Our dealers keep asking for a remote-controlled tracked mulcher, what most customers call a flail mower, for road banks, orchards and overgrown plots where nobody should be sitting on a machine. They want it petrol-electric, so that it works all day from a fuel can with no socket on site. Keep it at 48 V, because their mechanics have no high-voltage training. Plan on 120 a year.

It should clear a strip at least 850 mm wide, through brush with stems up to 40 mm. It has to cut down to 30 mm or lower, and lift to at least 450 mm so it can come down on a bush from above. I want it to climb a 25° bank and do 3.5 km/h on the flat. It travels on a small plant trailer, so no more than 2 m long, 1.5 m wide and 800 kg. It will get driven into things: allow for 4,000 N straight back on the front of the cutting head, 76 N m at the rotor and 380 N m at each track sprocket. If the radio link drops, the machine must start stopping within a second, and the rotor must be at rest within 6 s. Anyone standing beside it must be able to stop it from either side.

Dealers do the servicing. Wearing parts have to change with hand tools, bearings and similar spares should come from any trade counter, and the head must come off with a workshop hoist. To leave the dealer a margin at around €20,000 we can't spend more than about €11,000 building one, and at this volume there is nothing to spread expensive tooling over.

## Design

**Getting power to a rotor that swings**

The lift range shapes everything. The rotor has to sit well ahead of the tracks and move through half a metre of height, while a petrol engine wants to stay upright and cool in the hull. I could belt the engine to the rotor, but the drive would have to cross the lift pivot and run 1.4 m forward. A cable crosses a pivot easily. So the engine drives only a 9 kW generator, and rotor, tracks and hydraulic pump are all electric at 48 V.

The generator carries the mean load and a battery takes the peaks. Lithium would be lighter, but the build cost points to four 12 V, 38 Ah lead-acid blocks. Their 44 kg sits low at the rear, under the engine, where it balances the head.

**Climbing at the full 800 kg**

I size the drive at the trailer limit. On 25°, 800 kg pulls back with 3.3 kN, and a tenth of the load on the tracks for rolling adds 0.7 kN. A twelve-tooth sprocket at 48 mm pitch has its track cords at 92 mm radius, so each side needs 4.03 / 2 × 92 = 185 N m.

A 3 kW servo motor gives 9.5 N m at 3,000 rpm. Through a 25:1 worm reducer at about 80% efficiency that is 190 N m and 120 rpm, or 4.1 km/h. At 20:1 I would have only 152 N m, and at 30:1 only 3.46 km/h, so 25:1 it is. The worm gear bears 190 N m only up to half speed and 150 at full speed, so steep climbs are slow.

The reducer sits inside the hull, out of the mud. Its case reaches 86 mm below the output. On a sprocket level with the idlers it would hang 24 mm above the ground, so the sprocket goes up to 325 mm and the track becomes a triangle. The price is 74° of wrap, about two and a half teeth.

The sprocket also overhangs its bearing. A half-round saddle on the inner track-beam plate therefore supports the turned output housing, so that the track's pull loads the 4 mm hull wall along its plane and does not bend it. The 42CrMo4 shaft is 28 mm in the reducer. At 380 N m I count only the 24 mm left under the keyway: 16 × 380,000 / (π × 24³) = 140 MPa.

The front idler slides 45 mm back to fit a track and 20 mm forward to take up wear. A die spring behind it is preloaded by 16 mm × 458 N/mm = 7.3 kN. After 9.5 mm of recoil the sleeves of its seats meet, which holds the spring at 16.8% compression, inside its long-life limit of 17%.

**Lifting the head**

Head and rotor come to about 210 kg by my estimate. At 1.46 m from the pivot that is 3.0 kN m, plus the arms. An electric screw jack would do the lifting, but it could not let the head ride over the ground on its skids. A small hydraulic pack with a float valve can. Two 50 mm cylinders at 100 bar push 19.6 kN each on a lever of at least 243 mm, 9.5 kN m together. With one under each arm, neither arm has to drag the other up through the cross tube.

Each arm is a box of two 8 mm S355 plates. At full cylinder force it can push up 3.5 kN at the rotor's axis, which puts 3.05 kN m on the 100 mm high section just ahead of the cylinder lug. The two plates alone carry that at about 115 MPa, a third of their yield strength.

**A head that bites only so deep**

Swinging flails forgive stones but bounce off woody stems. I choose eighteen fixed teeth on a 219 mm drum, with a wedge bolted ahead of each. The teeth reach 185 mm from the axis and the wedges 146, so no tooth can take much more than 39 mm at once. That matters with only 10 kW behind it.

The cutter motor peaks at 53 N m. Pulleys of 112 and 170 mm, less 5% belt loss, make that 76 N m at 2,370 rpm. The motor slides in slots to tension two wedge belts. The drum runs in spherical roller bearings, because welded side plates are never perfectly in line. One bearing locates it and the other floats.

**Building 120 a year**

No casting or press tool pays at this number. Hull, beams, arms, head and covers are laser-cut sheet and plate, folded where a bend saves a weld, then welded and powder-coated. That asks for few thicknesses, 2 to 10 mm, and one bend radius for each that is folded. Wheels, housings, pins and bearing cartridges are turned from bar. The drum is welded tube, whose even wall helps balance. Only the teeth are heat-treated after machining: milled 42CrMo4 with induction-hardened edges. Motors, reducers, cylinders, controllers and the engine set are catalogue items.

The hull is welded first, with its beams and towers. Pump, wheels, travel drives and tracks follow, then the controller tray, batteries and engine, then the side covers, decks, arms and finished head, and last the rear cover and battery hatch. The cutter cable leaves the left wall near the pivot and hangs in a loop under the left arm, which takes up the lift. Hoses and cables pass the walls in grommets.

For service, each tooth is held by one M16 bolt and can be turned over when blunt. Skids are bolted on, and the rotor's stub shafts and bearings come out from outside the side plates. The head hangs on three bolts and has a lifting eye.

The depth wedges wear too, and so does the anvil plate that the teeth shear against. Welded on, they would have to be ground off, so two sunk M8 screws hold each wedge on the drum. At full speed a wedge pulls outward with 0.6 kg × 0.12 m × (248 rad/s)² = 4.4 kN, and each screw clamps with about 16 kN. The screws' pockets take a net 24 g from each wedge. Opposite rows have equal numbers, so this leaves only a couple, about a sixth of what balancing grade G16 allows, and the rotor's 1.5 kg m² changes by under 1%. Twelve M6 screws hold the anvil from behind the hood. With all the track take-up used, the lowered head clears the lugs by only 11 mm, so these screws are countersunk flush. They are reached with the head off.

**What holds and what does not**

- Strip: met in width. The teeth sweep 950 mm, with uncut gaps of 16 mm at most. Thin stems can stand in those, so the teeth have to be restaggered until their paths overlap; eighteen of 55 mm make 990. The tracks are 1,180 mm wide overall, so their outer edges run on standing growth and passes must overlap.
- 40 mm stems: to be tested.
- Cutting height: met, 20 to 520 mm.
- 25° climb: met on torque at the 700 kg that I tally, 162 N m of 190, at up to half speed. At the full 800 kg the margin is under 3%, so that is to be tested, as is grip. I estimate that the machine noses over at 37°, but at 29° with the head fully raised, so it should come downhill with the head low. A tilt sensor and a height switch on the arms must block raising the head on a steep bank, and driving there with it up; the angle has to be worked out for a sudden stop downhill, with the weight of the curtain and rotor brake on the head. Side slopes, and the engine's oil supply on them, are to be tested.
- 3.5 km/h: met, 4.1.
- Trailer: met, 1.74 m long with the head up, which leaves 0.26 m for the curtain and its cover, and 1.35 m wide.
- 800 kg: the budget is 620 kg, but my tally comes nearer 700, without the curtain, its cover and the rotor brake. To be weighed.
- All day on fuel: to be tested, since the mean load must stay under the generator's 9 kW. The cutter alone draws about 11 kW at its rating, and a steep climb brings that to about 15. The batteries hold 1.8 kWh, so they cover that for minutes, and then the controls slow the tracks. If the mean comes out above 9 kW, the engine set has to grow.
- 48 V: met. The brake resistor cuts in at 58 V, under the 60 V DC where vehicle rules begin to speak of high voltage.
- 4,000 N on the head: to be tested. A push a third of the way along gives the front bar about 210 MPa against 235 if the side plates hold its ends rigidly. They will give a little, and on free ends it would see about 315; the hood welded under the bar, which I have not counted, should make up for it. That has to be worked out, and the bar's wall thickened if it does not. The curtain's cover will meet the push first, ahead of the bar, so the twist that it puts on the bar has to be added.
- 76 N m at the rotor: met on the shafts. The thinnest, with 24 mm left under the keyway at the motor, sees 20 MPa in twist. Some 2 kN of belt pull brings that to about 50, against 235 for even mild steel. The belts' grip at that peak is to be tested.
- 380 N m at the sprocket: the shaft holds, at 140 MPa against about 375 in shear for quenched and tempered bar. So does its key, which presses on the S355 hub with 240 MPa of 325. The reducer's short-time rating is to be confirmed. Whether two and a half teeth hold the track without jumping is to be tested; if not, it needs more wrap.
- Stopping: the link relay opens after 0.5 s. The rotor then needs about 1.5 kg m² × 248 rad/s / 76 N m = 4.9 s, 5.4 s in all. To be tested, and missed if the electric braking fails, because there is no mechanical brake behind it. A spring-applied brake on the rotor's own shaft must back it up, strong enough to meet the 6 s alone; its heat has to be worked out. There is a stop button on each side.
- Servicing: met by layout for teeth, wedges, anvil, skids, belts and lifting off the head, not yet timed. Changing a track with levers is to be tried. Wheel and rotor bearings need a press or a puller, and so do the arm bushes. That is more than hand tools, so I have to ask whether the dealers' presses may count. The 6205 and 6207 bearings are on any trade counter; the sealed 22208, 28 mm wide where the open one is 23, may not be, so its supply has to be checked. Whether the screws of wedges and anvil stand the blows is to be tested.
- €11,000: not costed; quotes for weldments and bought parts have to settle it. Laser-cut weldments, lead-acid batteries, worm reducers and catalogue drives serve it.

The head is open at the front and has no chain curtain. It needs one ahead of the teeth, hung from a cover that takes the 4,000 N and closes the open top back to the front bar and, at both ends, down to the side plates, because the teeth stand out past them there; how stems feed past it has to be tested. A thrown-object test must set the distance at which people stand.

The curtain, the rotor brake, the slope lock and the teeth's new stagger are not yet in the model that follows. All of them hold up its release.

design.py (build123d, millimetres) builds the pieces and their assembly, and ends with product, the parts list, where each made piece names the folder of its shop programs. Its other words: bodies: what moves as one, the first standing still; joins: how the copies of a body hold; joints: a tree, each at 0 in the pose drawn; loops: pins that close a linkage; couples: gears, screws, belts and cables; springs: their two ends; cables: drawn only; order: each copy with the way it comes from, and how far; show: about six seconds of the product at work; yearly: how many are made in a year; spec: the ratings, loads, sizes and flows of such a product; drives: what moves each axis; tools: tool points with their payload. Part 1 of 4:

FILE: design.py
"""Remote-controlled tracked mulcher with a series hybrid drive. +x is its left, -y is forward."""

from math import acos, atan2, cos, degrees, dist, radians, sin, sqrt, tan

from build123d import *


SIDES = (-1, 1)  # copy 1 is the right one, copy 2 the left

# ---- Axes, as (y, z)
PIVOT = (690, 720)
ROTOR = (-730, 365)
SPROCKET = (185, 325)
CYLINDER_FOOT = (585, 485)
LIFT_RANGE = (-6.5, 13.5)  # cut from 20 to 520 high; the cylinders' stroke ends it

# ---- Sheet: thickness -> inside bend radius; thread -> clearance hole
BEND_R = {2: 2, 3: 3, 4: 4, 5: 5, 6: 8}
CLEAR = {3: 3.4, 4: 4.5, 5: 5.5, 6: 6.6, 8: 9, 10: 11, 12: 13.5, 16: 17.5, 20: 21}
SKIN, GUARD, WALL, HOOD, WEB, PLATE, HEAVY = 2, 3, 4, 5, 6, 8, 10
TAP_DEPTH = {8: 22, 12: 28, 16: 32}  # of blind threads
VENT_D, M16_SLIP = 5, 16.5  # a closed tube's vent; a close hole on an M16
RIVET_NUT = (9, 11, 14)  # M6, countersunk: body, head and length
RIVET_SEAT = {"radius": RIVET_NUT[0] / 2, "counter_sink_radius": RIVET_NUT[1] / 2, "depth": 6, "counter_sink_angle": 90}

# ---- Hull
HULL_X = 320
INSIDE_X = HULL_X - WALL
FLOOR_Z = 135
FRONT_Y = -405
CHIN = 55
DECK_SEAM, DECK_SLOPE = (166, 616), 15
DECK_REAR, DECK_FRONT, NOSE_FOLD = 546, -490, -524  # along the deck from its seam
SEAM_GAP = 3
NOSE_SLOPE, SKIRT_Z = 55, 350
REAR_TOP, REAR_LEAN = (750, 762), 16
TOWER_FOOT_Z, TOWER_TOE_Y = 270, 510
GUSSET = (520, 425)  # its fold
WALL_FLANGE = 42
RAIL_W, RAIL_H, RAIL_TAB, RAIL_TAB_X = 66, 28, (55, 48), 245
TANK_WINDOW = (-228, 118, 238, 520)
EDGE_SCREW_X, RAIL_SCREW_X, RAIL_SCREW_V = 300, (-260, 0, 260), 15
REAR_DECK_SCREWS, FRONT_DECK_SCREWS = (172, 430), (-243,)
NOSE_SCREW_X, NOSE_SCREW_Z = (-200, 200), 364
VENT_FIRST, VENT_PITCH, VENT_COUNT, VENT = -5, 40, 5, (14, 50)
SIDE_COVER_Y = 262
PANEL_Y, PANEL_Z, PANEL_SCREWS = (270, 505), (320, 415), ((330, 372), (485, 372))
SIDE_SCREWS = ((95, 368), (-31, 368), (-330, 368), (245, 425), (250, 575), (-150, 480))
REAR_SCREW_V = (-120, -290, -460)  # down the rear face from its top
HATCH_V, HATCH_OPENING, SILL_V, HATCH_SCREW_V = (-433, -645), 572, -625, (-455, -600)
AIR_SLOT, AIR_PITCH = 8, 13  # too narrow for a finger
INTAKE_D, INTAKE_L, BED_DRAIN = 200, 36, (512, 8)
CROSS_TUBE, CROSS_WALL, CROSS_Y, CROSS_Z = 50, 4, (-80, 270), 170
TOP_TUBE, TOP_WALL, TOP_TUBE_Y, LEAD_HOLE = 30, 3, 723, 9
TOWER_X = 423
WEB_X = (HULL_X + TOWER_X) / 2
STOP_AT, STOP_D = (655, 560), 22.5  # IEC 60947-5-1 panel hole
HOSE_HOLE, GROMMET_D = (276, 455), 36
CUTTER_HOLE, SIGNAL_HOLE = (560, 630), (130, 500)
GROMMETS = {  # bore, and thickness of the plate
    "Hose grommet": (28, WALL), "Stop grommet": (5, WALL), "Power grommet": (25, WALL), "Signal grommet": (12, WALL),
    "Firewall grommet": (25, GUARD), "Lead grommet": (12, GUARD), "Bed plug": (0, GUARD),
}
POD_X, POD_SCREWS, POD_STEM = -246, (-34, 34), TOP_TUBE + SKIN + 3
PIN_D, PIN_FIT, PIN_HOLE, PIN_HEAD = 25, 24.96, 25.3, (50, 8)
PIN_X = TOWER_X + PLATE + 0.5
NIPPLE_DEPTH, GREASE_BORE, GREASE_HOLE = 10, 6.8, 4

# ---- Running gear
TRACK_X, TRACK_W, TRACK_LINKS = 475, 230, 44
CARCASS, LUG_H, CORD = 22, 13, 10
HORN_X, HORN_W, HORN_H = 23, 16, 22
ROAD_Y, ROAD_D = (-175, 15, 205), 120
IDLER_Y, IDLER_D, IDLER_W = (-346, 368), 150, 26
ROAD_Z, IDLER_Z = CARCASS + LUG_H + ROAD_D / 2, CARCASS + LUG_H + IDLER_D / 2
WHEEL_W, WHEEL_HUB, WHEEL_GROOVE, WHEEL_DISH, HUB_W = 120, 64, 68, 100, 92
BEAM_GAP, BEAM_TOP_Z, BEAM_NOSE_Y = 176, 220, -351
SPANNER_NOTCH = (48, 20)  # width and depth, over the front tension nut
BULKHEAD_Y, BULKHEAD_H = (-80, 280), 138
AXLE_PLAY = 0.6  # for paint and weld shrinkage; the bolts draw the plates in
SADDLE_W = (220, 120)  # at its foot and at its top
SLIDE_RANGE, SLIDE_D = (-45, 20), 24  # back to fit a track; forward to take up 1.8% of its length as it wears
FORK_W, FORK_Y, FORK_TAIL, GUIDE_Y, GUIDE_W = BEAM_GAP - 1, -155, 13, (-190, -110), 25
TENSION_Z, TENSION_BAR, TENSION_ROD, ANCHOR_Y = 195, (25, 35), 340, 85
SPRING_D, SPRING_BORE, SPRING_FREE, SPRING_L = 63, 38, 152, 136  # ISO 10243, 458 N/mm: 7.3 kN as fitted
RECOIL, SEAT_T = 9.5, 6  # the seats' sleeves meet within the spring's long-life travel
SPACER_D, SPACER_WALL, SPACER_PLAY = 32, 3, 0.4
SPROCKET_TEETH, SPROCKET_ROOT, SPROCKET_TIP, SPROCKET_T = 12, 164, 196, 20
WHEEL_BEARING, OUTPUT_BEARING, ROTOR_BEARING = (25, 52, 15), (35, 72, 17), (40, 80, 28)
CLIP_T, CLIP_GROOVE = 2.5, 2.65  # DIN 472

# ---- Travel drive
WORM_CENTRES, WORM_RATIO, REDUCER_W, REDUCER_BORE = 75, 25, 112, 28
REDUCER_RING, REGISTER_D, INPUT_FACE = (115, 8, 22.5), 95, 119  # bolt circle: diameter, count, first angle
SERVO_FRAME, SERVO_PCD, SERVO_SHAFT = 130, 145, 22
HOUSING_D, HOUSING_FLANGE, HOUSING_TUBE, OUTPUT_SEAT = 140, 14, 88, 98
HUB_Z, HUB_L, HUB_SEAT = OUTPUT_SEAT + OUTPUT_BEARING[2], 55, 55
SHAFT_KEYS = ((8, 7, 63, -58, REDUCER_BORE), (10, 8, 40, 142, OUTPUT_BEARING[0]))  # DIN 6885 A: width, height, length, place, shaft
STUB_KEY, MOTOR_KEY, SERVO_KEY = (12, 8, 36, 82, ROTOR_BEARING[0]), (8, 7, 25, 41, 28), (6, 6, 36, 28, SERVO_SHAFT)
KEY_SEATS = {6: (3.5, 2.8), 8: (4, 3.3), 10: (5, 3.3), 12: (5, 3.3)}  # DIN 6885: width -> depth in the shaft and in the hub
END_WASHER, LOCK_WASHER, TOOTH_WASHER = (50, 6), (13, 19.5, 2), (17, 30.7, 3.4)

# ---- Lift arms, as (y, z) from the pivot
ARM_X, ARM_W = 388, 64
ARM_GAP = ARM_W - 2 * PLATE
ARM_HEEL, ARM_KNEE = (0, 0, 38), (-990, -67, 40)
ARM_TIP, ARM_LUG = (-1160, -228, 32), (-490, -148, 34)
ARM_THROAT, ARM_NOTCH, ARM_WAIST = (-935, -176, -60), (-547, -118, -20), (-280, -160, -90)
ARM_TUBE, ARM_TUBE_D, ARM_TUBE_WALL = (-1003, -62), 34, 6
ARM_WEB_W, ARM_WEB_SLOPE = 68, 34
TOP_STRIP, UNDER_STRIP = 975, 190
BOSS_D, BUSH_D, BUSH_L, BUSH_FLANGE = 45, 32, 25, 2
EYE_W = ARM_W + 2 * BUSH_FLANGE
LUG_GAP = ARM_W + 6  # shims take up what the two weldments differ by
STRUT_TIP = (-1270, -148, 20)
STRUT_BELLY, STRUT_HOLLOW = (-1085, -98, 18), (-1024, -114, -22)  # they clear the hull's nose with the cylinders run right in

# ---- Head, as (y, z) from the rotor's axis
HEAD_X = 540
NOSE, CROWN = (-76, -62, 123), (153, 238, 104)
HEEL, HIP = (110, -165, 35), (176, -36, 32)  # they clear the tracks' lugs at the lowest cut with all take-up used
SKID_W, SKID_NOSE = 42, ((-132, 41), (-257, -108, 104))  # its horn, and the corner of its rolled nose
SKID_SOLE = ((-20, -201), (100, -215), (133, -204))  # level at the lowest cut, 17 below the teeth
CHEEK_EDGE = ((112, -150, 10), (-85, -135, 30), (-137, -60, 30))
MOTOR_CROWN = ((278, 225, 22), (278, 312, 22), (198, 352, 22), (104, 293, 25), (45, 262, -15))  # behind the motor's cover
BAR, BAR_W, BAR_H, BAR_WALL, BAR_TILT = (56, 216), 40, 30, 3, 14
LUG_FOOT = (0.25, 0.94)  # the ends of a lug's foot, as shares of the hood's slope
HOOK_TOE, HOOK_H, HOOK_SNIPE = (5, 4), 12, 4  # the strut lug's hook over the front bar; its snipe passes the bar's weld
HOOD_BACK = ((207, 72), (207, -38), (162, -138))
ANVIL, ANVIL_DOWN = (1020, 40, PLATE), 30  # so far down the hood's lowest panel, 7 from the teeth
ANVIL_SCREW, ANVIL_SCREW_X = (12, 3, 12), [(k - 5.5) * 90 for k in range(12)]  # countersunk M6: head, its height, and length over all
RIGHT_GUARD = ((178, 237), (65, 237), (-120, 30), (-80, -93), (33, -99), (185, 125))
LEFT_GUARD = ((292, 329), (190, 375), (-127, 43), (-92, -100), (55, -100), (292, 215))
GUARD_DEPTH = {-1: 132, 1: 110}
GUARD_TABS = {-1: ((1, 0.21), (1, 0.48), (4, 0.75)), 1: ((1, 0.8), (1, 0.93), (4, 0.85))}  # side of the hexagon, and how far along it
TAB_L, TAB_W, TAB_HOLE = 35, 24, 22
SKID_HOLES = ((-155, -47), (-163, -70), (10, -165), (85, -172))
COVER_X, COVER_FRONT, COVER_TOP = 215, 92, ((173, 370), (245, 370))
COVER_SCREW_X, COVER_TABS = (245, 385, 515), (20, 50)  # the tabs lie so far up the cover's slope
CUTTER, CUTTER_D, CUTTER_L, CUTTER_PCD = (200, 272), 150, 300, 130
CUTTER_SLIDE, CUTTER_SLOT = (-30, 22), 45  # to fit the belts and to take them up
YOKE_W, YOKE_TONGUE, YOKE_REACH = 110, 40, 74
JACK_LUG, JACK_Z, JACK_L = (30, HEAVY, 28), 16, 80
PULLEY_D, PULLEY_X, PULLEY_W, BELT_PITCH = (112, 170), 570, 44, 19  # ISO 4183 SPB
CARTRIDGE_D, CARTRIDGE_FLANGE, CARTRIDGE_PCD, BEARING_X, BEARING_FLOAT = 100, 150, 126, 522, 2

# ---- Rotor
DRUM_D, DRUM_WALL, DRUM_X = 219, 8, 520
RING_WALL, RING_L, RING_X = 12, 30, 506
DISC_X, DISC_T, DISC_BORE, STUB_PCD, STUB_FLANGE = 490, 16, 40, 76, 12
DISC_PLAY = 0.4  # each pair of discs is turned so much under the measured bore of its tube
WEIGHT_R, WEIGHT_ARC, WEIGHT_T, WEIGHT_ANGLES = (56, 97), 108, 20, (77, 75.5)  # balance weights
TRIM_W, TRIM_T, TRIMS = 16, 6, ((55, -360, 55), (30, -99, 81))  # trim weights: length, x, and angle above rearward
ROW_ANGLE = 44  # of the first row above forward; four rows, evenly spaced
ROWS = ((-365, -97, 130, 290), (-455, -168, 29, 260, 420), (-317, -222, 82, 355), (-430, -270, -34, 190, 440))
HOLDER_W, HOLDER_T, HOLDER_H, TOOTH_R = 55, 38, 68, 150
TOOTH_T, DISH_R, DISH_DEPTH, TENON_W, TENON_H = 32, 100, 8.2, 26, 4
GROOVE_W, GROOVE_H, TENON_R, GROOVE_CHAMFER = TENON_W + 0.2, TENON_H + 0.5, 1, 1
LIMITER_LEAD, LIMITER_H, LIMITER_T, LIMITER_ENDS = 63, 13.5, 40, ((78, 50), (-28, 16))
LIMITER_SCREWS, LIMITER_GRIP = (90, 66), 5  # angles round the drum, 90 at the saddle's top; metal under the heads

# ---- Power and controls
BATTERY, BATTERY_Y, POLE_AT, POLE_H = (106, 222, 171), 453, (27, 95), 14  # under the engine, against the head's weight
STRAP_W, STRAP_FOOT = 40, 31
CUSHION, CUSHION_GAP = (140, 25, 6), 4  # foam, and the gap that squeezes it
FLOOR_PAD = 40
PACK_AT, PACK_FEET = (-90, -252), (280, 144)  # filler, valves and ports lie open under the front deck
RESISTOR_AT, RESISTOR_FEET, RESISTOR = (0, 95), (220, 110), (190, 150, 65)
FIREWALL_Y, BED_Z, BED_LIP, MOUNT_H = 300, 355, 25, 25
MOUNTS = [(x, y) for x in (-255, 255) for y in (325, 560)]
POWER_HOLES, LEAD_HOLES = ((125, 595), (242, 545)), ((-290, 605), (290, 605), (-215, 490))  # in the firewall, as (x, z)
CRANK, CYLINDER_X, BLOWER_X, BLOWER_D = (436, 485), -80, (-170, -235, -274), 240
TRAY_Z, TRAY_W, TRAY_Y, POST_X, POST_D = 365, 340, (-125, 290), 95, 20
TRAY_NOSE, TRAY_NOTCH = (-55, -270), (156, 30)  # the nose's right front corner; the leads rise through the notch
UNITS = {  # on the tray: middle; width, length and height; sockets
    "Cutter controller": ((62, 180), (200, 150, 70), 5),
    "Generator controller": ((-105, 180), (110, 150, 60), 5),
    "Travel driver": ((122, 20), (95, 150, 50), 5),
    "Converter": ((0, -62), (75, 100, 32), 5),
}
MAIN_FUSE, SMALL_FUSE = (32, 114, 30, 60), (20, 66, 20, 22)  # holders: width, length, height, and pitch of the studs
FUSE_AT, GENERATOR_FUSE_AT, ISOLATOR_AT = (-267, -498), (-234, -498), (-252, -590)  # on the hatch, seen from behind
CONTROL_FUSE_AT = (-130, -108)
FAN, FAN_PITCH, FAN_AT = (120, 38), 105, (-130, 560)  # on the firewall
BAY_FAN, BAY_FAN_PITCH, BAY_FAN_AT = (255, 52), 208, (-140, -250)  # on the rear cover
SOCKET_H, BUS_AT, BUS_STUDS, BUS_PITCH, BUS_W, BUS_H, BUS_SCREWS = 10, (56, -10), 6, 32, 30, 35, 103
CONTACTOR_AT, CONTACTOR_SCREWS, BOX_AT, BOX = (0, 50), 36, (58, -207), (190, 120, 55)
BOARD, BOARD_X, BOARD_Z, RECEIVER_X = (136, 90, 1.6), -20, 10, 70
BOARD_HOLES = ((-63, -40), (-63, 40), (63, -40), (63, 40), (0, 25))
HEADERS = [((k - 4.5) * 11.5, 36) for k in range(10)]  # along the board's rear edge
RADIO_HEADER, RECEIVER = (58, -14), (34, 86, 18)
TANK_X, TANK_Y, TANK_Z = (-222, 104), (445, 592), (645, 718, 788)
SILENCER, SILENCER_AT, SHIELD_GAP = (135, 46, 120), (-33, 655, 660), 10  # its shield stands 30 behind the tank's seam
FILTER_AT, TAIL_Z, TAIL_HOLE = (-215, 632, 620), 690, 60


# ---------------------------------------------------------------- layout worked out from the sizes
def step(point, length, angle):
    return point[0] + length * cos(radians(angle)), point[1] + length * sin(radians(angle))


def between(a, b, share=0.5):
    return a[0] + (b[0] - a[0]) * share, a[1] + (b[1] - a[1]) * share


def heading(a, b):
    return degrees(atan2(b[1] - a[1], b[0] - a[0]))


def plus(a, b, sign=1):
    return a[0] + sign * b[0], a[1] + sign * b[1]


def on_deck(along, above=0):
    return step(step(DECK_SEAM, along, DECK_SLOPE), above, DECK_SLOPE + 90)


def on_rear(z, out=0):
    return REAR_TOP[0] - (REAR_TOP[1] - z) * tan(radians(REAR_LEAN)) + out / cos(radians(REAR_LEAN)), z


def on_bar(back, up=0):
    return step(step(BAR, back, -BAR_TILT), up, 90 - BAR_TILT)


def on_slope(share):
    return between(HOOD_LINE[1], HOOD_LINE[2], share)


def on_firewall(at):
    """A place (x, z) on the firewall's front face, with Z pointing forward."""
    return facing((FIREWALL_Y - GUARD, at[1]), 180, at[0])


def tangent(a, b):
    """Ends of the line from circle a to circle b, each (y, z, r), going anticlockwise; r < 0 is a hollow."""
    out = heading(a, b) - degrees(acos((a[2] - b[2]) / dist(a[:2], b[:2])))
    return step(a, a[2], out), step(b, b[2], out)


def facing(point, angle, x=0):
    """A place in the side view whose Z points along angle and whose X lies across the machine."""
    return Location((x, *point), (angle - 90, 0, 0))


def across(x, point, side=1):
    """A place on a cross axis, with Z pointing to that side."""
    return Location((x, *point), (0, 90 * side, 0))


def ring_of(diameter, count, start=0):
    return [step((0, 0), diameter / 2, start + k * 360 / count) for k in range(count)]


def corners_of(width, length):
    return [(x * width / 2, y * length / 2) for x in SIDES for y in SIDES]


DECK = facing(DECK_SEAM, DECK_SLOPE + 90)
REAR = facing(REAR_TOP, -REAR_LEAN) * Rot(0, 0, 180)
ARMS, HEAD = Pos(0, *PIVOT), Pos(0, *ROTOR)
NOSE_TOP = on_deck(NOSE_FOLD)
NOSE_CHIN = (FRONT_Y - SKIN, NOSE_TOP[1] - (NOSE_TOP[0] - FRONT_Y + SKIN) * tan(radians(NOSE_SLOPE)))
HOOD_LINE = (on_bar(2), on_bar(55), *HOOD_BACK)
HEAD_PIN = plus(plus(PIVOT, ARM_TIP), ROTOR, -1)
STRUT_PIN = plus(plus(PIVOT, STRUT_TIP), ROTOR, -1)
ROD_PIN = plus(PIVOT, ARM_LUG)
CYLINDER_L, CYLINDER_ANGLE = dist(CYLINDER_FOOT, ROD_PIN), heading(CYLINDER_FOOT, ROD_PIN)
BELT_ANGLE = heading((0, 0), CUTTER)
TRACK_WHEELS = ((IDLER_Y[0], IDLER_Z, IDLER_D / 2), (IDLER_Y[1], IDLER_Z, IDLER_D / 2), (*SPROCKET, SPROCKET_ROOT / 2))
REDUCER_X = INSIDE_X - HOUSING_FLANGE - REDUCER_W / 2
FLOOR_TOP = FLOOR_Z + WALL
PAD_TOP = FLOOR_TOP + HEAVY
STRAP_X = 2 * BATTERY[0] + CUSHION_GAP
STRAP_SCREW_X = STRAP_X + GUARD + STRAP_FOOT - 11
STRAP_SCREWS = [(side * STRAP_SCREW_X, BATTERY_Y) for side in SIDES]
FLOOR_SCREWS = [plus(at, corner) for at, feet in ((PACK_AT, PACK_FEET), (RESISTOR_AT, RESISTOR_FEET)) for corner in corners_of(*feet)] + STRAP_SCREWS
POSTS = [(side * POST_X, y) for side in SIDES for y in CROSS_Y]
UNIT_PLACES = [(name, (side * at[0], at[1]), size) for name, (at, size, _) in UNITS.items() for side in (SIDES if name == "Travel driver" else (1,))]
TRAY_SCREWS = [
    *[plus(at, corner) for _, at, size in UNIT_PLACES for corner in corners_of(size[0] - 16, size[1] - 16)],
    *[plus(CONTACTOR_AT, (0, end * CONTACTOR_SCREWS)) for end in SIDES],
    *[plus(CONTROL_FUSE_AT, (end * (SMALL_FUSE[1] / 2 - 7), 0)) for end in SIDES],
    *[(side * BUS_AT[0], BUS_AT[1] + end * BUS_SCREWS) for side in SIDES for end in SIDES],
    *[plus(BOX_AT, corner) for corner in corners_of(BOX[0] + 16, BOX[1] - 30)],
]
FAN_HOLES, BAY_FAN_HOLES = corners_of(FAN_PITCH, FAN_PITCH), corners_of(BAY_FAN_PITCH, BAY_FAN_PITCH)
FUSE_SCREWS = [plus(at, (0, end * (MAIN_FUSE[1] / 2 - 7))) for at in (FUSE_AT, GENERATOR_FUSE_AT) for end in SIDES]
HATCH_HOLES = [(side * EDGE_SCREW_X, v) for side in SIDES for v in HATCH_SCREW_V]
REAR_DECK_HOLES = [(x, RAIL_SCREW_V) for x in RAIL_SCREW_X] + [(side * EDGE_SCREW_X, v) for side in SIDES for v in REAR_DECK_SCREWS]
FRONT_DECK_HOLES = [(x, v) for x in RAIL_SCREW_X for v in (-RAIL_SCREW_V, DECK_FRONT + RAIL_SCREW_V)] + [(side * EDGE_SCREW_X, v) for side in SIDES
    for v in FRONT_DECK_SCREWS]
NOSE_HOLES = [(x, DECK_FRONT - RAIL_SCREW_V) for x in RAIL_SCREW_X]
REAR_HOLES = [(side * WEB_X, v) for side in SIDES for v in REAR_SCREW_V]
LID_SCREWS = corners_of(BOX[0] - 14, BOX[1] - 14)
BOARD_SCREWS = [plus((BOARD_X, 0), at) for at in BOARD_HOLES]
RECEIVER_SCREWS = [(RECEIVER_X, side * (RECEIVER[1] / 2 - 5)) for side in SIDES]
COVER_SLOPE = heading(on_bar(0, COVER_FRONT), COVER_TOP[0])
COVER_FIXINGS = [facing(step(on_bar(0, COVER_FRONT), up, COVER_SLOPE), COVER_SLOPE + 90, HEAD_X - TAB_HOLE) for up in COVER_TABS]
ANVIL_SLOPE = heading(*HOOD_BACK[1:])
ANVIL_FIXINGS = [facing(step(HOOD_BACK[1], ANVIL_DOWN, ANVIL_SLOPE), ANVIL_SLOPE + 90, x) for x in ANVIL_SCREW_X]  # on the hood's outside
LIMITER_SEATS = [facing(step((0, -DRUM_D / 2), DRUM_D / 2 + LIMITER_GRIP, angle), angle) for angle in LIMITER_SCREWS]


def on_guard(side, edge, share, x=0):
    """A place on the outside of a guard's band, with Z pointing out."""
    corners = RIGHT_GUARD if side < 0 else LEFT_GUARD
    a, b = corners[edge], corners[(edge + 1) % 6]
    return facing(between(a, b, share), heading(a, b) - 90, x)


# ---------------------------------------------------------------- sketches
def outline(*corners):
    """A polygon; a third number rounds that corner."""
    with BuildSketch() as sketch:
        Polygon(*[corner[:2] for corner in corners])
        for y, z, radius in [corner for corner in corners if len(corner) > 2]:
            fillet(sketch.vertices().sort_by_distance((y, z, 0))[0], radius)
    return sketch.sketch


def wrap(*circles, more=0):
    """The outline that runs anticlockwise round circles (y, z, r), grown by more."""
    circles = [(y, z, r + more) for y, z, r in circles]
    lines = [tangent(a, b) for a, b in zip(circles, circles[1:] + circles[:1])]
    with BuildSketch() as sketch:
        with BuildLine():
            for before, after in zip(lines, lines[1:] + lines[:1]):
                Line(*before)
                TangentArc(before[1], after[0], tangent=plus(before[1], before[0], -1))
        make_face()
    return sketch.sketch


def bend_corners(points, thick, far):
    """The corners of one face of a folded sheet, each with its radius; a third number is the inside radius of a rolled corner."""
    ways = [heading(a, b) for a, b in zip(points, points[1:])]
    turns = [(b - a + 180) % 360 - 180 for a, b in zip(ways, ways[1:])]
    bends = [(*step(p, far * thick / cos(radians(turn / 2)), way + turn / 2 + 90), (p[2:] or [BEND_R[thick]])[0] + thick * ((turn > 0) != far))
             for p, way, turn in zip(points[1:], ways, turns)]
    return [step(points[0], far * thick, ways[0] + 90), *bends, step(points[-1], far * thick, ways[-1] + 90)]


def folded(points, thick):
    """The section of a folded sheet: one face runs through the points, and the metal lies to their left."""
    return outline(*bend_corners(points, thick, far=False), *bend_corners(points, thick, far=True)[::-1])


def grille(diameter, floor=None):
    """Upright air slots that fill a circle, down to floor."""
    count = int(diameter / AIR_PITCH) - 1
    with BuildSketch() as sketch:
        for x in [(k - (count - 1) / 2) * AIR_PITCH for k in range(count)]:
            top = round(sqrt((diameter / 2) ** 2 - x**2)) - 2
            low = max(-top, floor or -top)
            with Locations((x, (top + low) / 2)):
                SlotOverall(top - low, AIR_SLOT, rotation=90)
    return sketch.sketch


def half_section(*corners):
    """The profile of a round piece, as (diameter, z); a third number chamfers that corner."""
    points = [(corner[0] / 2, corner[1]) for corner in corners]
    path = []
    for k, (corner, point) in enumerate(zip(corners, points)):
        neighbours = points[k - 1], points[(k + 1) % len(points)]
        path += [step(point, corner[2], heading(point, other)) for other in neighbours] if len(corner) > 2 else [point]
    return Plane.XZ * outline(*path)


def keyway(key):
    """The slot for a key, on the +X side of its shaft, and its depth."""
    width, _, length, place, shaft = key
    with BuildSketch(Plane.YZ.offset(shaft / 2)) as sketch:
        with Locations((0, place)):
            SlotOverall(length, width, rotation=90)
    return sketch.sketch, KEY_SEATS[width][0]


def hub_slot(key):
    """The keyway in a hub, on the +X side of its bore."""
    width, *_, shaft = key
    top = shaft / 2 + KEY_SEATS[width][1]
    return outline((0, -width / 2), (top, -width / 2), (top, width / 2), (0, width / 2))


def key_place(key):
    return Location((key[4] / 2 - KEY_SEATS[key[0]][0], 0, key[3]), (0, 90, 0))


BASE = (Align.CENTER, Align.CENTER, Align.MIN)
TOP = (Align.CENTER, Align.CENTER, Align.MAX)


# ---------------------------------------------------------------- hull
def make_left_wall(lead_holes=(CUTTER_HOLE, SIGNAL_HOLE)):
    bend_start = -SKIN - WALL - BEND_R[WALL]
    shoulder = on_deck(DECK_REAR - 6, bend_start)
    with BuildPart() as wall:
        with BuildSketch(Plane.YZ):
            add(outline(shoulder, on_deck(NOSE_FOLD - 7, bend_start), (FRONT_Y, NOSE_CHIN[1] - 4), (FRONT_Y, FLOOR_Z + CHIN, 8),
                        (FRONT_Y + CHIN, FLOOR_Z, 8), (*on_rear(FLOOR_Z), 8), on_rear(shoulder[1])))
            with Locations(SPROCKET):
                Circle(HOUSING_TUBE / 2 + 0.2, mode=Mode.SUBTRACT)
                with Locations(*ring_of(*REDUCER_RING)):
                    Circle(CLEAR[8] / 2, mode=Mode.SUBTRACT)
            with Locations(*[(y, CROSS_Z) for y in CROSS_Y]):
                RectangleRounded(CROSS_TUBE + 0.4, CROSS_TUBE + 0.4, 1.5 * CROSS_WALL + 0.2, mode=Mode.SUBTRACT)
            with Locations(PIVOT, CYLINDER_FOOT):
                Circle(CLEAR[12] / 2, mode=Mode.SUBTRACT)
            with Locations(HOSE_HOLE, STOP_AT, *lead_holes):
                Circle(GROMMET_D / 2, mode=Mode.SUBTRACT)
            with Locations((BED_DRAIN[0], BED_Z + BED_DRAIN[1] / 2)):
                Circle(BED_DRAIN[1] / 2, mode=Mode.SUBTRACT)
        extrude(amount=-WALL)
        # top flange, which carries the decks
        section = folded([(0, bend_start - 1), (0, -SKIN), (-WALL_FLANGE, -SKIN)], WALL)
        extrude(DECK * Pos(0, DECK_REAR - 6) * Rot(90, 0, 0) * section, DECK_REAR - 6 - NOSE_FOLD - 4, dir=-Plane(DECK).y_dir)
        with Locations(*[DECK * Pos(EDGE_SCREW_X - HULL_X, v, -SKIN) for v in REAR_DECK_SCREWS + FRONT_DECK_SCREWS],
                       *[across(0, at) for at in SIDE_SCREWS + PANEL_SCREWS]):
            CounterSinkHole(**RIVET_SEAT)
    return wall.part


def make_right_wall():
    with BuildPart() as wall:
        add(make_left_wall(lead_holes=()))
        mirror(about=Plane.YZ, mode=Mode.REPLACE)
        extrude(Plane.YZ * Pos(*CRANK) * grille(INTAKE_D - 4, PANEL_Z[1] + 3 - CRANK[1]), WALL, dir=(1, 0, 0), mode=Mode.SUBTRACT)
    return wall.part


def make_intake_collar():
    """It leads outside air from the wall's slots to the engine's blower."""
    with BuildPart() as collar:
        Cylinder(INTAKE_D / 2 + SKIN, INTAKE_L, align=BASE)
        Hole(INTAKE_D / 2)
    return collar.part


def make_belly():
    line = [(FRONT_Y, NOSE_CHIN[1] - 6), (FRONT_Y, FLOOR_Z + CHIN), (FRONT_Y + CHIN, FLOOR_Z), on_rear(FLOOR_Z), on_rear(BED_Z - 10)]
    with BuildPart() as belly:
        extrude(Plane.YZ * folded(line, WALL), INSIDE_X, both=True)
        with BuildSketch(REAR):
            with Locations((0, SILL_V / 2)):
                RectangleRounded(HATCH_OPENING, -SILL_V, 5)  # the batteries go in over this sill
        extrude(amount=-WALL, mode=Mode.SUBTRACT)
        with Locations(*[(*at, FLOOR_Z) for at in FLOOR_SCREWS], *[(0, y + 45, FLOOR_Z) for y in CROSS_Y]):
            Hole(10 / 2, 10)  # room for the bolts' tips, and two drains
        with Locations(*[facing((FRONT_Y, NOSE_SCREW_Z), 180, x) for x in NOSE_SCREW_X], *[REAR * Pos(*at) for at in HATCH_HOLES]):
            CounterSinkHole(**RIVET_SEAT)
    return belly.part


def make_floor_pad():
    with BuildPart() as pad:
        Box(FLOOR_PAD, FLOOR_PAD, HEAVY, align=BASE)
        Hole(8 / 2)  # M8
    return pad.part


def box_tube(width, height, wall):
    radius = 1.5 * wall
    with BuildSketch(Plane.YZ) as section:
        RectangleRounded(width, height, radius)
        RectangleRounded(width - 2 * wall, height - 2 * wall, radius - wall, mode=Mode.SUBTRACT)
    return section.sketch


def make_cross_tube():
    with BuildPart() as tube:
        extrude(box_tube(CROSS_TUBE, CROSS_TUBE, CROSS_WALL), TRACK_X - BEAM_GAP / 2 - WEB, both=True)
        Hole(VENT_D / 2)
    return tube.part


def make_top_tube():
    with BuildPart() as tube:
        extrude(box_tube(TOP_TUBE, TOP_TUBE, TOP_WALL), INSIDE_X, both=True)
        with Locations((POD_X, 0)):
            Hole(LEAD_HOLE / 2)  # antenna lead
        with Locations(*[(POD_X + x, 0, TOP_TUBE / 2) for x in POD_SCREWS], (-POD_X, 0, TOP_TUBE / 2)):
            CounterSinkHole(**RIVET_SEAT)
    return tube.part


def make_deck_rail():
    line = [(RAIL_W / 2, -RAIL_H), (RAIL_W / 2, 0), (-RAIL_W / 2, 0), (-RAIL_W / 2, -RAIL_H)]
    with BuildPart() as rail:
        extrude(Plane.YZ * folded(line, WALL), HULL_X - WALL_FLANGE - 1, both=True)
        with Locations(*corners_of(2 * RAIL_SCREW_X[-1], 2 * RAIL_SCREW_V)):
            Hole(CLEAR[6] / 2, 5)
        with Locations(*[(0, side * RAIL_SCREW_V) for side in SIDES]):
            CounterSinkHole(**RIVET_SEAT)
    return rail.part


def make_rail_tab():
    """The decks' screws hold a rail on two of these, so that it lifts out with the decks."""
    with BuildPart() as tab:
        Box(*RAIL_TAB, PLATE, align=(Align.MIN, Align.CENTER, Align.MAX))
        with Locations(*[(RAIL_SCREW_X[-1] - RAIL_TAB_X, side * RAIL_SCREW_V) for side in SIDES]):
            Hole(6 / 2)  # M6
    return tab.part


def make_engine_bed():
    """Bed and firewall in one: it shuts the engine's heat and fuel off from batteries and controllers."""
    top = on_deck((FIREWALL_Y - GUARD - DECK_SEAM[0]) / cos(radians(DECK_SLOPE)))[1] - 2 * SKIN
    line = [on_rear(BED_Z + BED_LIP, -GUARD), on_rear(BED_Z, -GUARD), (FIREWALL_Y, BED_Z), (FIREWALL_Y, top)]
    with BuildPart() as bed:
        extrude(Plane.YZ * folded(line, GUARD), INSIDE_X, both=True)
        with Locations(*[on_firewall((side * HULL_X, top)) for side in SIDES]):
            Box(2 * WALL_FLANGE + 4, 16, 3 * GUARD, mode=Mode.SUBTRACT)  # passes under the walls' flanges
        with Locations(*[(*at, BED_Z) for at in MOUNTS]):
            Hole(CLEAR[8] / 2, 5)
        with Locations(*[(*at, BED_Z) for at in STRAP_SCREWS], *map(on_firewall, POWER_HOLES + LEAD_HOLES)):
            Hole(GROMMET_D / 2, 5)  # a driver's way to the battery strap, and the leads' ways
        with Locations(on_firewall(FAN_AT)):
            Hole(FAN[0] / 2 - 3, 5)
            with Locations(*FAN_HOLES):
                Hole(CLEAR[4] / 2, 5)
    return bed.part


def make_tray_post():
    height = TRAY_Z - WEB - CROSS_Z - CROSS_TUBE / 2
    with BuildPart() as post:
        Cylinder(POST_D / 2, height, align=BASE)
        with Locations((0, 0, height)):
            Hole(8 / 2, TAP_DEPTH[8])  # M8
    return post.part


def make_battery_stop():
    with BuildPart() as stop:
        Box(2 * BATTERY[0] + CUSHION[0] + 20, HOOD, CUSHION[1], align=(Align.CENTER, Align.MAX, Align.MIN))
    return stop.part


def make_tower():
    top = REAR_TOP[1] - 1
    with BuildPart() as tower:
        with BuildSketch(Plane.YZ):
            add(outline((*on_rear(top), 5), (660, top, 25), (500, 405, 40), (TOWER_TOE_Y, TOWER_FOOT_Z, 4), (*on_rear(TOWER_FOOT_Z), 14)))
            with Locations(PIVOT, CYLINDER_FOOT):
                Circle(PIN_HOLE / 2, mode=Mode.SUBTRACT)
            with Locations(STOP_AT):
                Circle(STOP_D / 2, mode=Mode.SUBTRACT)
        extrude(amount=PLATE / 2, both=True)
    return tower.part


def make_tower_web():
    line = [(TOWER_TOE_Y + 5, TOWER_FOOT_Z), on_rear(TOWER_FOOT_Z), on_rear(REAR_TOP[1] - 14)]
    with BuildPart() as web:
        extrude(Plane.YZ * folded(line, WEB), (TOWER_X - HULL_X) / 2, both=True)
        with Locations(*[REAR * Pos(0, v) for v in REAR_SCREW_V]):
            Hole(6 / 2, 8)  # M6
    return web.part


def make_tower_gusset():
    """It closes the web's foot into a box, which carries the cylinder's thrust into the wall."""
    line = [(on_rear(GUSSET[1] - WALL, -WEB)[0], GUSSET[1]), GUSSET, (GUSSET[0], TOWER_FOOT_Z + WEB)]
    with BuildPart() as gusset:
        extrude(Plane.YZ * folded(line, WALL), (TOWER_X - HULL_X) / 2, both=True)
        with Locations(facing((GUSSET[0], TOWER_FOOT_Z + 18), 180)):
            Hole(VENT_D / 2, 6)
    return gusset.part


def make_pin_boss():
    length = ARM_X - EYE_W / 2 - 1 - HULL_X
    with BuildPart() as boss:
        revolve(half_section((PIN_HOLE, 0), (40, 0), (40, length, 1), (PIN_HOLE, length, 1)), Axis.Z)
    return boss.part


# ---------------------------------------------------------------- covers
def make_rear_deck():
    x0, x1, v0, v1 = TANK_WINDOW
    with BuildPart() as deck:
        with BuildSketch():
            with Locations((0, (DECK_REAR + SEAM_GAP / 2) / 2)):
                RectangleRounded(2 * HULL_X, DECK_REAR - SEAM_GAP / 2, 2)
            with Locations(((x0 + x1) / 2, (v0 + v1) / 2)):
                RectangleRounded(x1 - x0, v1 - v0, 2, mode=Mode.SUBTRACT)
            with Locations((SILENCER_AT[0], DECK_REAR)):  # air round the heat shield
                Rectangle(SILENCER[0] + 5 * SHIELD_GAP, 3 * (DECK_REAR - v1), mode=Mode.SUBTRACT)
            with Locations(*REAR_DECK_HOLES):
                Circle(CLEAR[6] / 2, mode=Mode.SUBTRACT)
        extrude(amount=-SKIN)
    return deck.part


def make_front_deck():
    with BuildPart() as deck:
        with BuildSketch():
            with Locations((0, DECK_FRONT / 2)):
                RectangleRounded(2 * HULL_X, -DECK_FRONT - SEAM_GAP, 2)
            with Locations(*FRONT_DECK_HOLES):
                Circle(CLEAR[6] / 2, mode=Mode.SUBTRACT)
        extrude(amount=-SKIN)
    return deck.part


def make_nose_cover():
    line = [on_deck(DECK_FRONT - SEAM_GAP / 2), NOSE_TOP, NOSE_CHIN, (NOSE_CHIN[0], SKIRT_Z)]
    slope = facing(between(NOSE_TOP, NOSE_CHIN, 0.62), NOSE_SLOPE + 90)
    with BuildPart() as nose:
        extrude(Plane.YZ * folded(line, SKIN), HULL_X, both=True)
        with BuildSketch(slope):
            with Locations(*[(VENT_FIRST + k * VENT_PITCH, 0) for k in range(VENT_COUNT)]):
                RectangleRounded(*VENT, 2)
        extrude(amount=-SKIN, mode=Mode.SUBTRACT)
        with Locations(*[DECK * Pos(*at) for at in NOSE_HOLES], *[facing((FRONT_Y, NOSE_SCREW_Z), 180, x) for x in NOSE_SCREW_X]):
            Hole(CLEAR[6] / 2, 4)
    return nose.part


def make_right_side_cover():
    rear_top = on_deck((SIDE_COVER_Y - DECK_SEAM[0]) / cos(radians(DECK_SLOPE)))
    with BuildPart() as cover:
        with BuildSketch(Plane.YZ):
            add(outline((*rear_top, 4), (*NOSE_TOP, 4), (*NOSE_CHIN, 4), (NOSE_CHIN[0], SKIRT_Z, 4), (SIDE_COVER_Y, SKIRT_Z, 4)))
            with Locations(SPROCKET):
                Circle(HOUSING_D / 2 + 3, mode=Mode.SUBTRACT)
            with Locations(HOSE_HOLE):
                Circle(GROMMET_D / 2 + 7, mode=Mode.SUBTRACT)
            with Locations(*SIDE_SCREWS):
                Circle(CLEAR[6] / 2, mode=Mode.SUBTRACT)
        extrude(amount=SKIN / 2, both=True)
    return cover.part


def make_left_side_cover():
    with BuildPart() as cover:
        add(make_right_side_cover())
        with Locations(across(0, SIGNAL_HOLE)):
            Hole(GROMMET_D / 2 + 7)
    return cover.part


def make_side_panel():
    (front, rear), (low, high) = PANEL_Y, PANEL_Z
    with BuildPart() as panel:
        with BuildSketch(Plane.YZ):
            add(outline((front, low, 4), (rear, low, 4), (rear, high, 4), (front, high, 4)))
            with Locations(*PANEL_SCREWS):
                Circle(CLEAR[6] / 2, mode=Mode.SUBTRACT)
        extrude(amount=SKIN / 2, both=True)
    return panel.part


def make_rear_cover():
    half, height, lip = TOWER_X + PLATE + 2.5, 515, 18
    top_line = [on_rear(REAR_TOP[1] - 30, SKIN), on_rear(REAR_TOP[1] + SKIN, SKIN), (on_deck(DECK_REAR)[0] + 4, REAR_TOP[1] + SKIN)]
    with BuildPart() as cover:
        section = folded([(half + SKIN, -lip), (half + SKIN, SKIN), (-half - SKIN, SKIN), (-half - SKIN, -lip)], SKIN)
        extrude(REAR * Pos(0, -8) * Rot(90, 0, 0) * section, height - 8, dir=-Plane(REAR).y_dir)
        extrude(Plane.YZ * folded(top_line, SKIN), half - 4, both=True)
        with BuildSketch(Plane.XY.offset(REAR_TOP[1] + SKIN)):
            with Locations(*[(side * (ARM_X + 20), PIVOT[0]) for side in SIDES]):
                RectangleRounded(ARM_W + 60, 84, 2)  # room for the arms' heels
            with Locations((POD_X, TOP_TUBE_Y)):
                Circle(LEAD_HOLE / 2)
            with Locations(*[(POD_X + x, TOP_TUBE_Y) for x in POD_SCREWS], (-POD_X, TOP_TUBE_Y)):
                Circle(CLEAR[6] / 2)
        extrude(amount=-SKIN, mode=Mode.SUBTRACT)
        with BuildSketch(REAR):
            with Locations(BAY_FAN_AT):
                add(grille(BAY_FAN[0]))
            with Locations(*REAR_HOLES, *[plus(BAY_FAN_AT, at) for at in BAY_FAN_HOLES]):
                Circle(CLEAR[6] / 2)
            with Locations((-SILENCER_AT[0], (TAIL_Z - REAR_TOP[1]) / cos(radians(REAR_LEAN)))):
                Circle(TAIL_HOLE / 2)
            with Locations((0, HATCH_V[0] + SEAM_GAP)):
                RectangleRounded(2 * (HULL_X + SEAM_GAP), height, 2, align=(Align.CENTER, Align.MAX))
        extrude(amount=SKIN, mode=Mode.SUBTRACT)
    return cover.part


def make_battery_hatch():
    """It carries the isolator and both main fuses; its slots let in the air that cools batteries and controllers."""
    top, low = HATCH_V
    with BuildPart() as hatch:
        with BuildSketch():
            with Locations((0, (top + low) / 2)):
                RectangleRounded(2 * HULL_X, top - low, 2)
            with Locations((40, (top + SILL_V) / 2)):
                with GridLocations(115, 20, 4, 7):
                    SlotOverall(100, AIR_SLOT, mode=Mode.SUBTRACT)
            for places, diameter in ((HATCH_HOLES, CLEAR[6]), (FUSE_SCREWS, CLEAR[5]), ([ISOLATOR_AT], STOP_D)):
                with Locations(*places):
                    Circle(diameter / 2, mode=Mode.SUBTRACT)
        extrude(amount=SKIN)
    return hatch.part


def make_tray():
    """It also spreads the controllers' heat."""
    half, (front, rear), (right, nose) = TRAY_W / 2, TRAY_Y, TRAY_NOSE
    with BuildPart() as tray:
        with BuildSketch():
            add(outline((-half, front, 4), (right, front, 4), (right, nose, 4), (half, nose, 4), (half, rear, 4), (-half, rear, 4)))
            with Locations((0, rear)):
                RectangleRounded(TRAY_NOTCH[0], 2 * TRAY_NOTCH[1], 4, mode=Mode.SUBTRACT)
            with Locations(*TRAY_SCREWS):
                Circle(5 / 2, mode=Mode.SUBTRACT)  # M5
            with Locations(*POSTS):
                Circle(CLEAR[8] / 2, mode=Mode.SUBTRACT)
        extrude(amount=-WEB)
    return tray.part


def make_battery_strap():
    toe, top = STRAP_X + GUARD + STRAP_FOOT, BATTERY[2] + CUSHION_GAP - HEAVY
    line = [(-toe, 0), (-STRAP_X, 0), (-STRAP_X, top), (STRAP_X, top), (STRAP_X, 0), (toe, 0)]
    with BuildPart() as strap:
        extrude(Plane.XZ * folded(line, GUARD), STRAP_W / 2, both=True)
        with Locations(*[(side * STRAP_SCREW_X, 0) for side in SIDES]):
            Hole(CLEAR[8] / 2)
    return strap.part


# ---------------------------------------------------------------- running gear
def beam_side():
    travel = SLIDE_RANGE[1] - SLIDE_RANGE[0]
    with BuildSketch(Plane.YZ) as sketch:
        add(wrap((BEAM_NOSE_Y, IDLER_Z, 40), (IDLER_Y[1], IDLER_Z, 40), (300, BEAM_TOP_Z - 25, 25), (GUIDE_Y[0], BEAM_TOP_Z - 25, 25)))
        with Locations(*[(y, ROAD_Z) for y in ROAD_Y], (IDLER_Y[1], IDLER_Z)):
            Circle(CLEAR[16] / 2, mode=Mode.SUBTRACT)
        with Locations((IDLER_Y[0] - sum(SLIDE_RANGE) / 2, IDLER_Z)):
            SlotCenterToCenter(travel - 0.4, SLIDE_D + 0.4, mode=Mode.SUBTRACT)
    return sketch.sketch


def make_beam_plate():
    width, depth = SPANNER_NOTCH
    with BuildPart() as plate:
        extrude(beam_side(), WEB / 2, both=True)
        with BuildSketch(Plane.YZ):
            with Locations((ANCHOR_Y - TENSION_BAR[0] / 2 - width / 2, BEAM_TOP_Z)):
                RectangleRounded(width, 2 * depth, 5)
        extrude(amount=WEB, both=True, mode=Mode.SUBTRACT)
    return plate.part


def make_inner_beam_plate():
    (y, z), (foot, top) = SPROCKET, SADDLE_W
    with BuildPart() as plate:
        extrude(beam_side(), WEB / 2, both=True)
        with BuildSketch(Plane.YZ):
            add(outline((y - foot / 2, BEAM_TOP_Z), (y + foot / 2, BEAM_TOP_Z), (y + top / 2, z, 4), (y - top / 2, z, 4)))
            with Locations(SPROCKET):
                Circle(HOUSING_TUBE / 2 + 0.2, mode=Mode.SUBTRACT)
                with Locations(*ring_of(*REDUCER_RING)[4:]):
                    Circle(14.5 / 2, mode=Mode.SUBTRACT)  # passes a screw on its driver
        extrude(amount=WEB / 2, both=True)
    return plate.part


def make_bulkhead():
    with BuildPart() as bulkhead:
        with BuildSketch(Plane.XZ):
            Rectangle(BEAM_GAP, BULKHEAD_H, align=(Align.CENTER, Align.MAX))
            with Locations((0, TENSION_Z - BEAM_TOP_Z)):
                Circle(SPRING_D / 2 + 3.5, mode=Mode.SUBTRACT)  # passes the recoil spring
        extrude(amount=WALL / 2, both=True)
    return bulkhead.part


def make_fork_guide():
    """It holds a tail of the fork down against the offset of the tension rod."""
    with BuildPart() as guide:
        Box(GUIDE_W, GUIDE_Y[1] - GUIDE_Y[0], WEB, align=BASE)
    return guide.part


def make_anchor_bar(length=BEAM_GAP):
    with BuildPart() as bar:
        Box(length, *TENSION_BAR)
        with Locations(facing((0, 0), 0)):
            Hole(M16_SLIP / 2)
    return bar.part


def make_fork_bar():
    return make_anchor_bar(FORK_W - 2 * WEB)


def make_spring_seat():
    length = SEAT_T + (SPRING_L - RECOIL) / 2
    with BuildPart() as seat:
        revolve(half_section((M16_SLIP, 0), (SPRING_D, 0, 0.5), (SPRING_D, SEAT_T), (SPRING_BORE - 1, SEAT_T), (SPRING_BORE - 1, SEAT_T + 10, 1),
                             (SLIDE_D, SEAT_T + 10), (SLIDE_D, length, 0.5), (M16_SLIP, length)), Axis.Z)
    return seat.part


def wheel_bore():
    half, seat, width = HUB_W / 2, WHEEL_BEARING[1] - 0.02, WHEEL_BEARING[2]
    return (seat, half, 0.5), (seat, half - width), (46, half - width), (46, width - half), (seat, width - half), (seat, -half, 0.5)


def make_road_wheel():
    half, gap = WHEEL_W / 2, WHEEL_GROOVE / 2
    with BuildPart() as wheel:
        rim = (ROAD_D, -half, 2), (ROAD_D, -gap), (WHEEL_HUB, -gap), (WHEEL_HUB, gap), (ROAD_D, gap), (ROAD_D, half, 2)
        revolve(half_section(*rim, (WHEEL_DISH, half, 1), (WHEEL_DISH, HUB_W / 2), *wheel_bore(), (WHEEL_DISH, -HUB_W / 2), (WHEEL_DISH, -half, 1)),
                Axis.Z)
    return wheel.part


def make_idler():
    half, disc = HUB_W / 2, IDLER_W / 2
    with BuildPart() as idler:
        rim = (WHEEL_HUB, -half, 1), (WHEEL_HUB, -disc), (IDLER_D, -disc, 1), (IDLER_D, disc, 1), (WHEEL_HUB, disc), (WHEEL_HUB, half, 1)
        revolve(half_section(*rim, *wheel_bore()), Axis.Z)
    return idler.part


def make_axle(gap=BEAM_GAP):
    seat, shoulder, half = WHEEL_BEARING[0] - 0.01, HUB_W / 2 - WHEEL_BEARING[2], (gap - AXLE_PLAY) / 2
    with BuildPart() as axle:
        revolve(half_section((0, -half), (seat, -half, 1), (seat, -shoulder), (30, -shoulder), (30, shoulder), (seat, shoulder), (seat, half, 1),
                             (0, half)), Axis.Z)
        with Locations((0, 0, half), (0, 0, -half)):
            Hole(16 / 2, TAP_DEPTH[16])  # M16
    return axle.part


def make_idler_axle():
    return make_axle(FORK_W - 2 * WEB)


def make_wheel_spacer(gap=BEAM_GAP):
    with BuildPart() as spacer:
        Cylinder(SPACER_D / 2, (gap - AXLE_PLAY - HUB_W) / 2 - SPACER_PLAY, align=BASE)
        Hole(SPACER_D / 2 - SPACER_WALL)
    return spacer.part


def make_idler_spacer():
    return make_wheel_spacer(FORK_W - 2 * WEB)


def make_fork_leg():
    back = FORK_Y - IDLER_Y[0]
    low, high = [TENSION_Z - IDLER_Z + side * TENSION_BAR[1] / 2 for side in SIDES]
    with BuildPart() as leg:
        with BuildSketch(Plane.YZ):
            add(outline((-24, -22, 20), (15, -22, 20), (back - 45, low, 20), (back + FORK_TAIL, low, 3), (back + FORK_TAIL, high, 3),
                        (back - 32, high, 20), (-24, 18, 20)))
            Circle(CLEAR[16] / 2, mode=Mode.SUBTRACT)
        extrude(amount=WEB / 2, both=True)
    return leg.part


def make_slide_bush():
    length = WEB + 1
    with BuildPart() as bush:
        revolve(half_section((M16_SLIP, 0), (SLIDE_D, 0, 0.5), (SLIDE_D, length, 0.5), (M16_SLIP, length)), Axis.Z)
    return bush.part

def make_output_housing():
    """Z = 0 is the wall's outer face; the reducer's screws clamp the flange to the inside of the wall."""
    seat, nose, face = OUTPUT_BEARING[1], HUB_Z + 7, -WALL - HOUSING_FLANGE
    with BuildPart() as housing:
        revolve(half_section((60, face + 4.5), (REGISTER_D, face + 4.5), (REGISTER_D, face, 0.5), (HOUSING_D, face, 1), (HOUSING_D, -WALL),
                             (HOUSING_TUBE, -WALL), (HOUSING_TUBE, nose, 1),
                             (seat, nose, 1), (seat, HUB_Z + CLIP_GROOVE), (seat + 3, HUB_Z + CLIP_GROOVE), (seat + 3, HUB_Z), (seat, HUB_Z),
                             (seat, OUTPUT_SEAT), (60, OUTPUT_SEAT)), Axis.Z)
        with Locations(*ring_of(*REDUCER_RING)):
            Hole(CLEAR[8] / 2)
    return housing.part


def make_sprocket_shaft():
    inner, seat, end = REDUCER_BORE - 0.02, OUTPUT_BEARING[0], HUB_Z + HUB_L - 2
    with BuildPart() as shaft:
        revolve(half_section((0, -100), (inner, -100, 1), (inner, -12), (42, -12), (42, OUTPUT_SEAT), (seat + 0.01, OUTPUT_SEAT),
                             (seat + 0.01, HUB_Z - 1),
                             (seat - 0.04, HUB_Z), (seat - 0.04, end, 1), (0, end)), Axis.Z)
        with Locations((0, 0, end)):
            Hole(12 / 2, TAP_DEPTH[12])  # M12
        for slot, depth in map(keyway, SHAFT_KEYS):
            extrude(slot, -depth, mode=Mode.SUBTRACT)
    return shaft.part


def make_sprocket_hub():
    bore, shoulder = OUTPUT_BEARING[0], TRACK_X - SPROCKET_T / 2 - HULL_X - HUB_Z
    with BuildPart() as hub:
        revolve(half_section((bore, 0, 1), (45, 0), (45, 10), (68, 10, 1), (68, shoulder), (HUB_SEAT - 0.1, shoulder), (HUB_SEAT - 0.1, HUB_L, 1),
                             (bore, HUB_L, 1)), Axis.Z)
        extrude(hub_slot(SHAFT_KEYS[1]), HUB_L, mode=Mode.SUBTRACT)
    return hub.part


def make_sprocket():
    with BuildPart() as sprocket:
        with BuildSketch():
            Circle(SPROCKET_ROOT / 2)
            with PolarLocations(0, SPROCKET_TEETH):
                add(outline((SPROCKET_ROOT / 2 - 4, -10), (SPROCKET_TIP / 2, -5), (SPROCKET_TIP / 2, 5), (SPROCKET_ROOT / 2 - 4, 10)))
            Circle(HUB_SEAT / 2, mode=Mode.SUBTRACT)
        extrude(amount=SPROCKET_T / 2, both=True)
    return sprocket.part


def make_end_washer():
    with BuildPart() as washer:
        Cylinder(END_WASHER[0] / 2, END_WASHER[1], align=BASE)
        Hole(CLEAR[12] / 2)
    return washer.part


# ---------------------------------------------------------------- lift arms
def make_outer_arm_plate():
    with BuildPart() as plate:
        with BuildSketch(Plane.YZ):
            add(wrap(ARM_HEEL, ARM_KNEE, ARM_TIP, ARM_THROAT, ARM_NOTCH, ARM_LUG, ARM_WAIST))
            for at, diameter in ((ARM_HEEL, BOSS_D + 0.4), (ARM_LUG, PIN_HOLE), (ARM_TIP, CLEAR[20])):
                with Locations(at[:2]):
                    Circle(diameter / 2, mode=Mode.SUBTRACT)
        extrude(amount=PLATE / 2, both=True)
    return plate.part


def make_inner_arm_plate():
    with BuildPart() as plate:
        add(make_outer_arm_plate())
        with Locations(across(0, ARM_TUBE)):
            Hole(ARM_TUBE_D / 2 + 0.2)
    return plate.part


def make_top_strip(length=TOP_STRIP):
    with BuildPart() as strip:
        Box(ARM_GAP, length, WEB, align=(Align.CENTER, Align.MAX, Align.MAX))
    return strip.part


def make_under_strip():
    return make_top_strip(UNDER_STRIP)


def make_arm_boss():
    half = ARM_W / 2
    with BuildPart() as boss:
        revolve(half_section((BUSH_D, -half, 1), (BOSS_D, -half, 1), (BOSS_D, half, 1), (BUSH_D, half, 1)), Axis.Z)
    return boss.part


def make_arm_bush():
    bore, seat = PIN_D + 0.1, BUSH_D + 0.08  # the bore closes by about 0.07 as it is pressed in
    with BuildPart() as bush:
        revolve(half_section((bore, -BUSH_L, 0.5), (seat, -BUSH_L, 0.5), (seat, 0), (42, 0), (42, BUSH_FLANGE), (bore, BUSH_FLANGE, 0.5)), Axis.Z)
    return bush.part


def make_tip_boss():
    half = ARM_GAP / 2
    with BuildPart() as boss:
        revolve(half_section((CLEAR[20], -half, 0.5), (45, -half), (45, half), (CLEAR[20], half, 0.5)), Axis.Z)
    return boss.part


def make_arm_tube():
    with BuildPart() as tube:
        with BuildSketch(Plane.YZ):
            Circle(ARM_TUBE_D / 2)
            Circle(ARM_TUBE_D / 2 - ARM_TUBE_WALL, mode=Mode.SUBTRACT)
        extrude(amount=ARM_X + ARM_GAP / 2, both=True)
        with Locations((ARM_X / 2, 0, -ARM_TUBE_D / 2)):
            Hole(VENT_D / 2, ARM_TUBE_D / 2)  # vent
    return tube.part


def make_arm_web():
    with BuildPart() as web:
        Box(ARM_X - ARM_W / 2 - HEAVY / 2, ARM_WEB_W, PLATE, align=(Align.CENTER, Align.MAX, Align.CENTER))
    return web.part


def make_strut():
    with BuildPart() as strut:
        with BuildSketch(Plane.YZ):
            add(wrap((*ARM_TUBE, 27), STRUT_TIP, STRUT_BELLY, STRUT_HOLLOW))
            with Locations(ARM_TUBE):
                Circle(ARM_TUBE_D / 2 + 0.2, mode=Mode.SUBTRACT)
            with Locations(STRUT_TIP[:2]):
                Circle(CLEAR[16] / 2, mode=Mode.SUBTRACT)
        extrude(amount=HEAVY / 2, both=True)
    return strut.part


def headed_pin(length, head):
    with BuildPart() as pin:
        revolve(half_section((0, -length), (PIN_FIT, -length, 1), (PIN_FIT, 0), (head[0], 0), (head[0], head[1], 1.5), (0, head[1])), Axis.Z)
        with Locations((0, 0, -length)):
            Hole(12 / 2, TAP_DEPTH[12])  # M12
    return pin.part


def make_pivot_pin():
    with BuildPart() as pin:
        add(headed_pin(PIN_X - HULL_X, PIN_HEAD))
        with Locations((0, 0, PIN_HEAD[1])):  # grease passage
            Hole(8 / 2, NIPPLE_DEPTH)  # M8
            Hole(GREASE_BORE / 2, PIN_HEAD[1] + PIN_X - ARM_X + 4)
        with Locations(across(PIN_D / 2, (0, ARM_X - PIN_X))):
            Hole(GREASE_HOLE / 2, PIN_D / 2)
    return pin.part


def make_rod_pin():
    return headed_pin(ARM_W + 0.3, (34, 5))


# ---------------------------------------------------------------- head
def head_plate(*crown):
    with BuildSketch(Plane.YZ) as sketch:
        add(wrap(NOSE, HEEL, HIP, *crown))
        Circle(CARTRIDGE_D / 2, mode=Mode.SUBTRACT)
        with Locations(*ring_of(CARTRIDGE_PCD, 6, 30), *SKID_HOLES):
            Circle(10 / 2, mode=Mode.SUBTRACT)  # M10
    return sketch.sketch


def make_right_head_plate():
    with BuildPart() as plate:
        extrude(head_plate(CROWN), HEAVY / 2, both=True)
    return plate.part


def make_left_head_plate():
    slack, tight = CUTTER_SLIDE
    with BuildPart() as plate:
        extrude(head_plate(*MOTOR_CROWN), HEAVY / 2, both=True)
        with BuildSketch(Plane.YZ):  # the motor slides here to tension the belts
            with Locations(Location(step(CUTTER, (slack + tight) / 2, BELT_ANGLE), BELT_ANGLE)):
                SlotCenterToCenter(tight - slack, CUTTER_SLOT)
                with Locations(*ring_of(CUTTER_PCD, 4, 45)):
                    SlotCenterToCenter(tight - slack, CLEAR[8])
        extrude(amount=HEAVY, both=True, mode=Mode.SUBTRACT)
    return plate.part


def make_motor_yoke():
    """It lies under the motor's screws and slides with them; the jack screw pushes on its lip."""
    with BuildPart() as yoke:
        with BuildSketch():
            RectangleRounded(YOKE_W, YOKE_W, 9)
        extrude(amount=WALL)
        extrude(Plane.YZ * folded([(-YOKE_REACH, JACK_LUG[2]), (-YOKE_REACH, 0), (0, 0)], WALL), YOKE_TONGUE / 2, both=True)
        Hole(CUTTER_SLOT / 2)
        with Locations(*ring_of(CUTTER_PCD, 4, 45)):
            Hole(CLEAR[8] / 2)
    return yoke.part
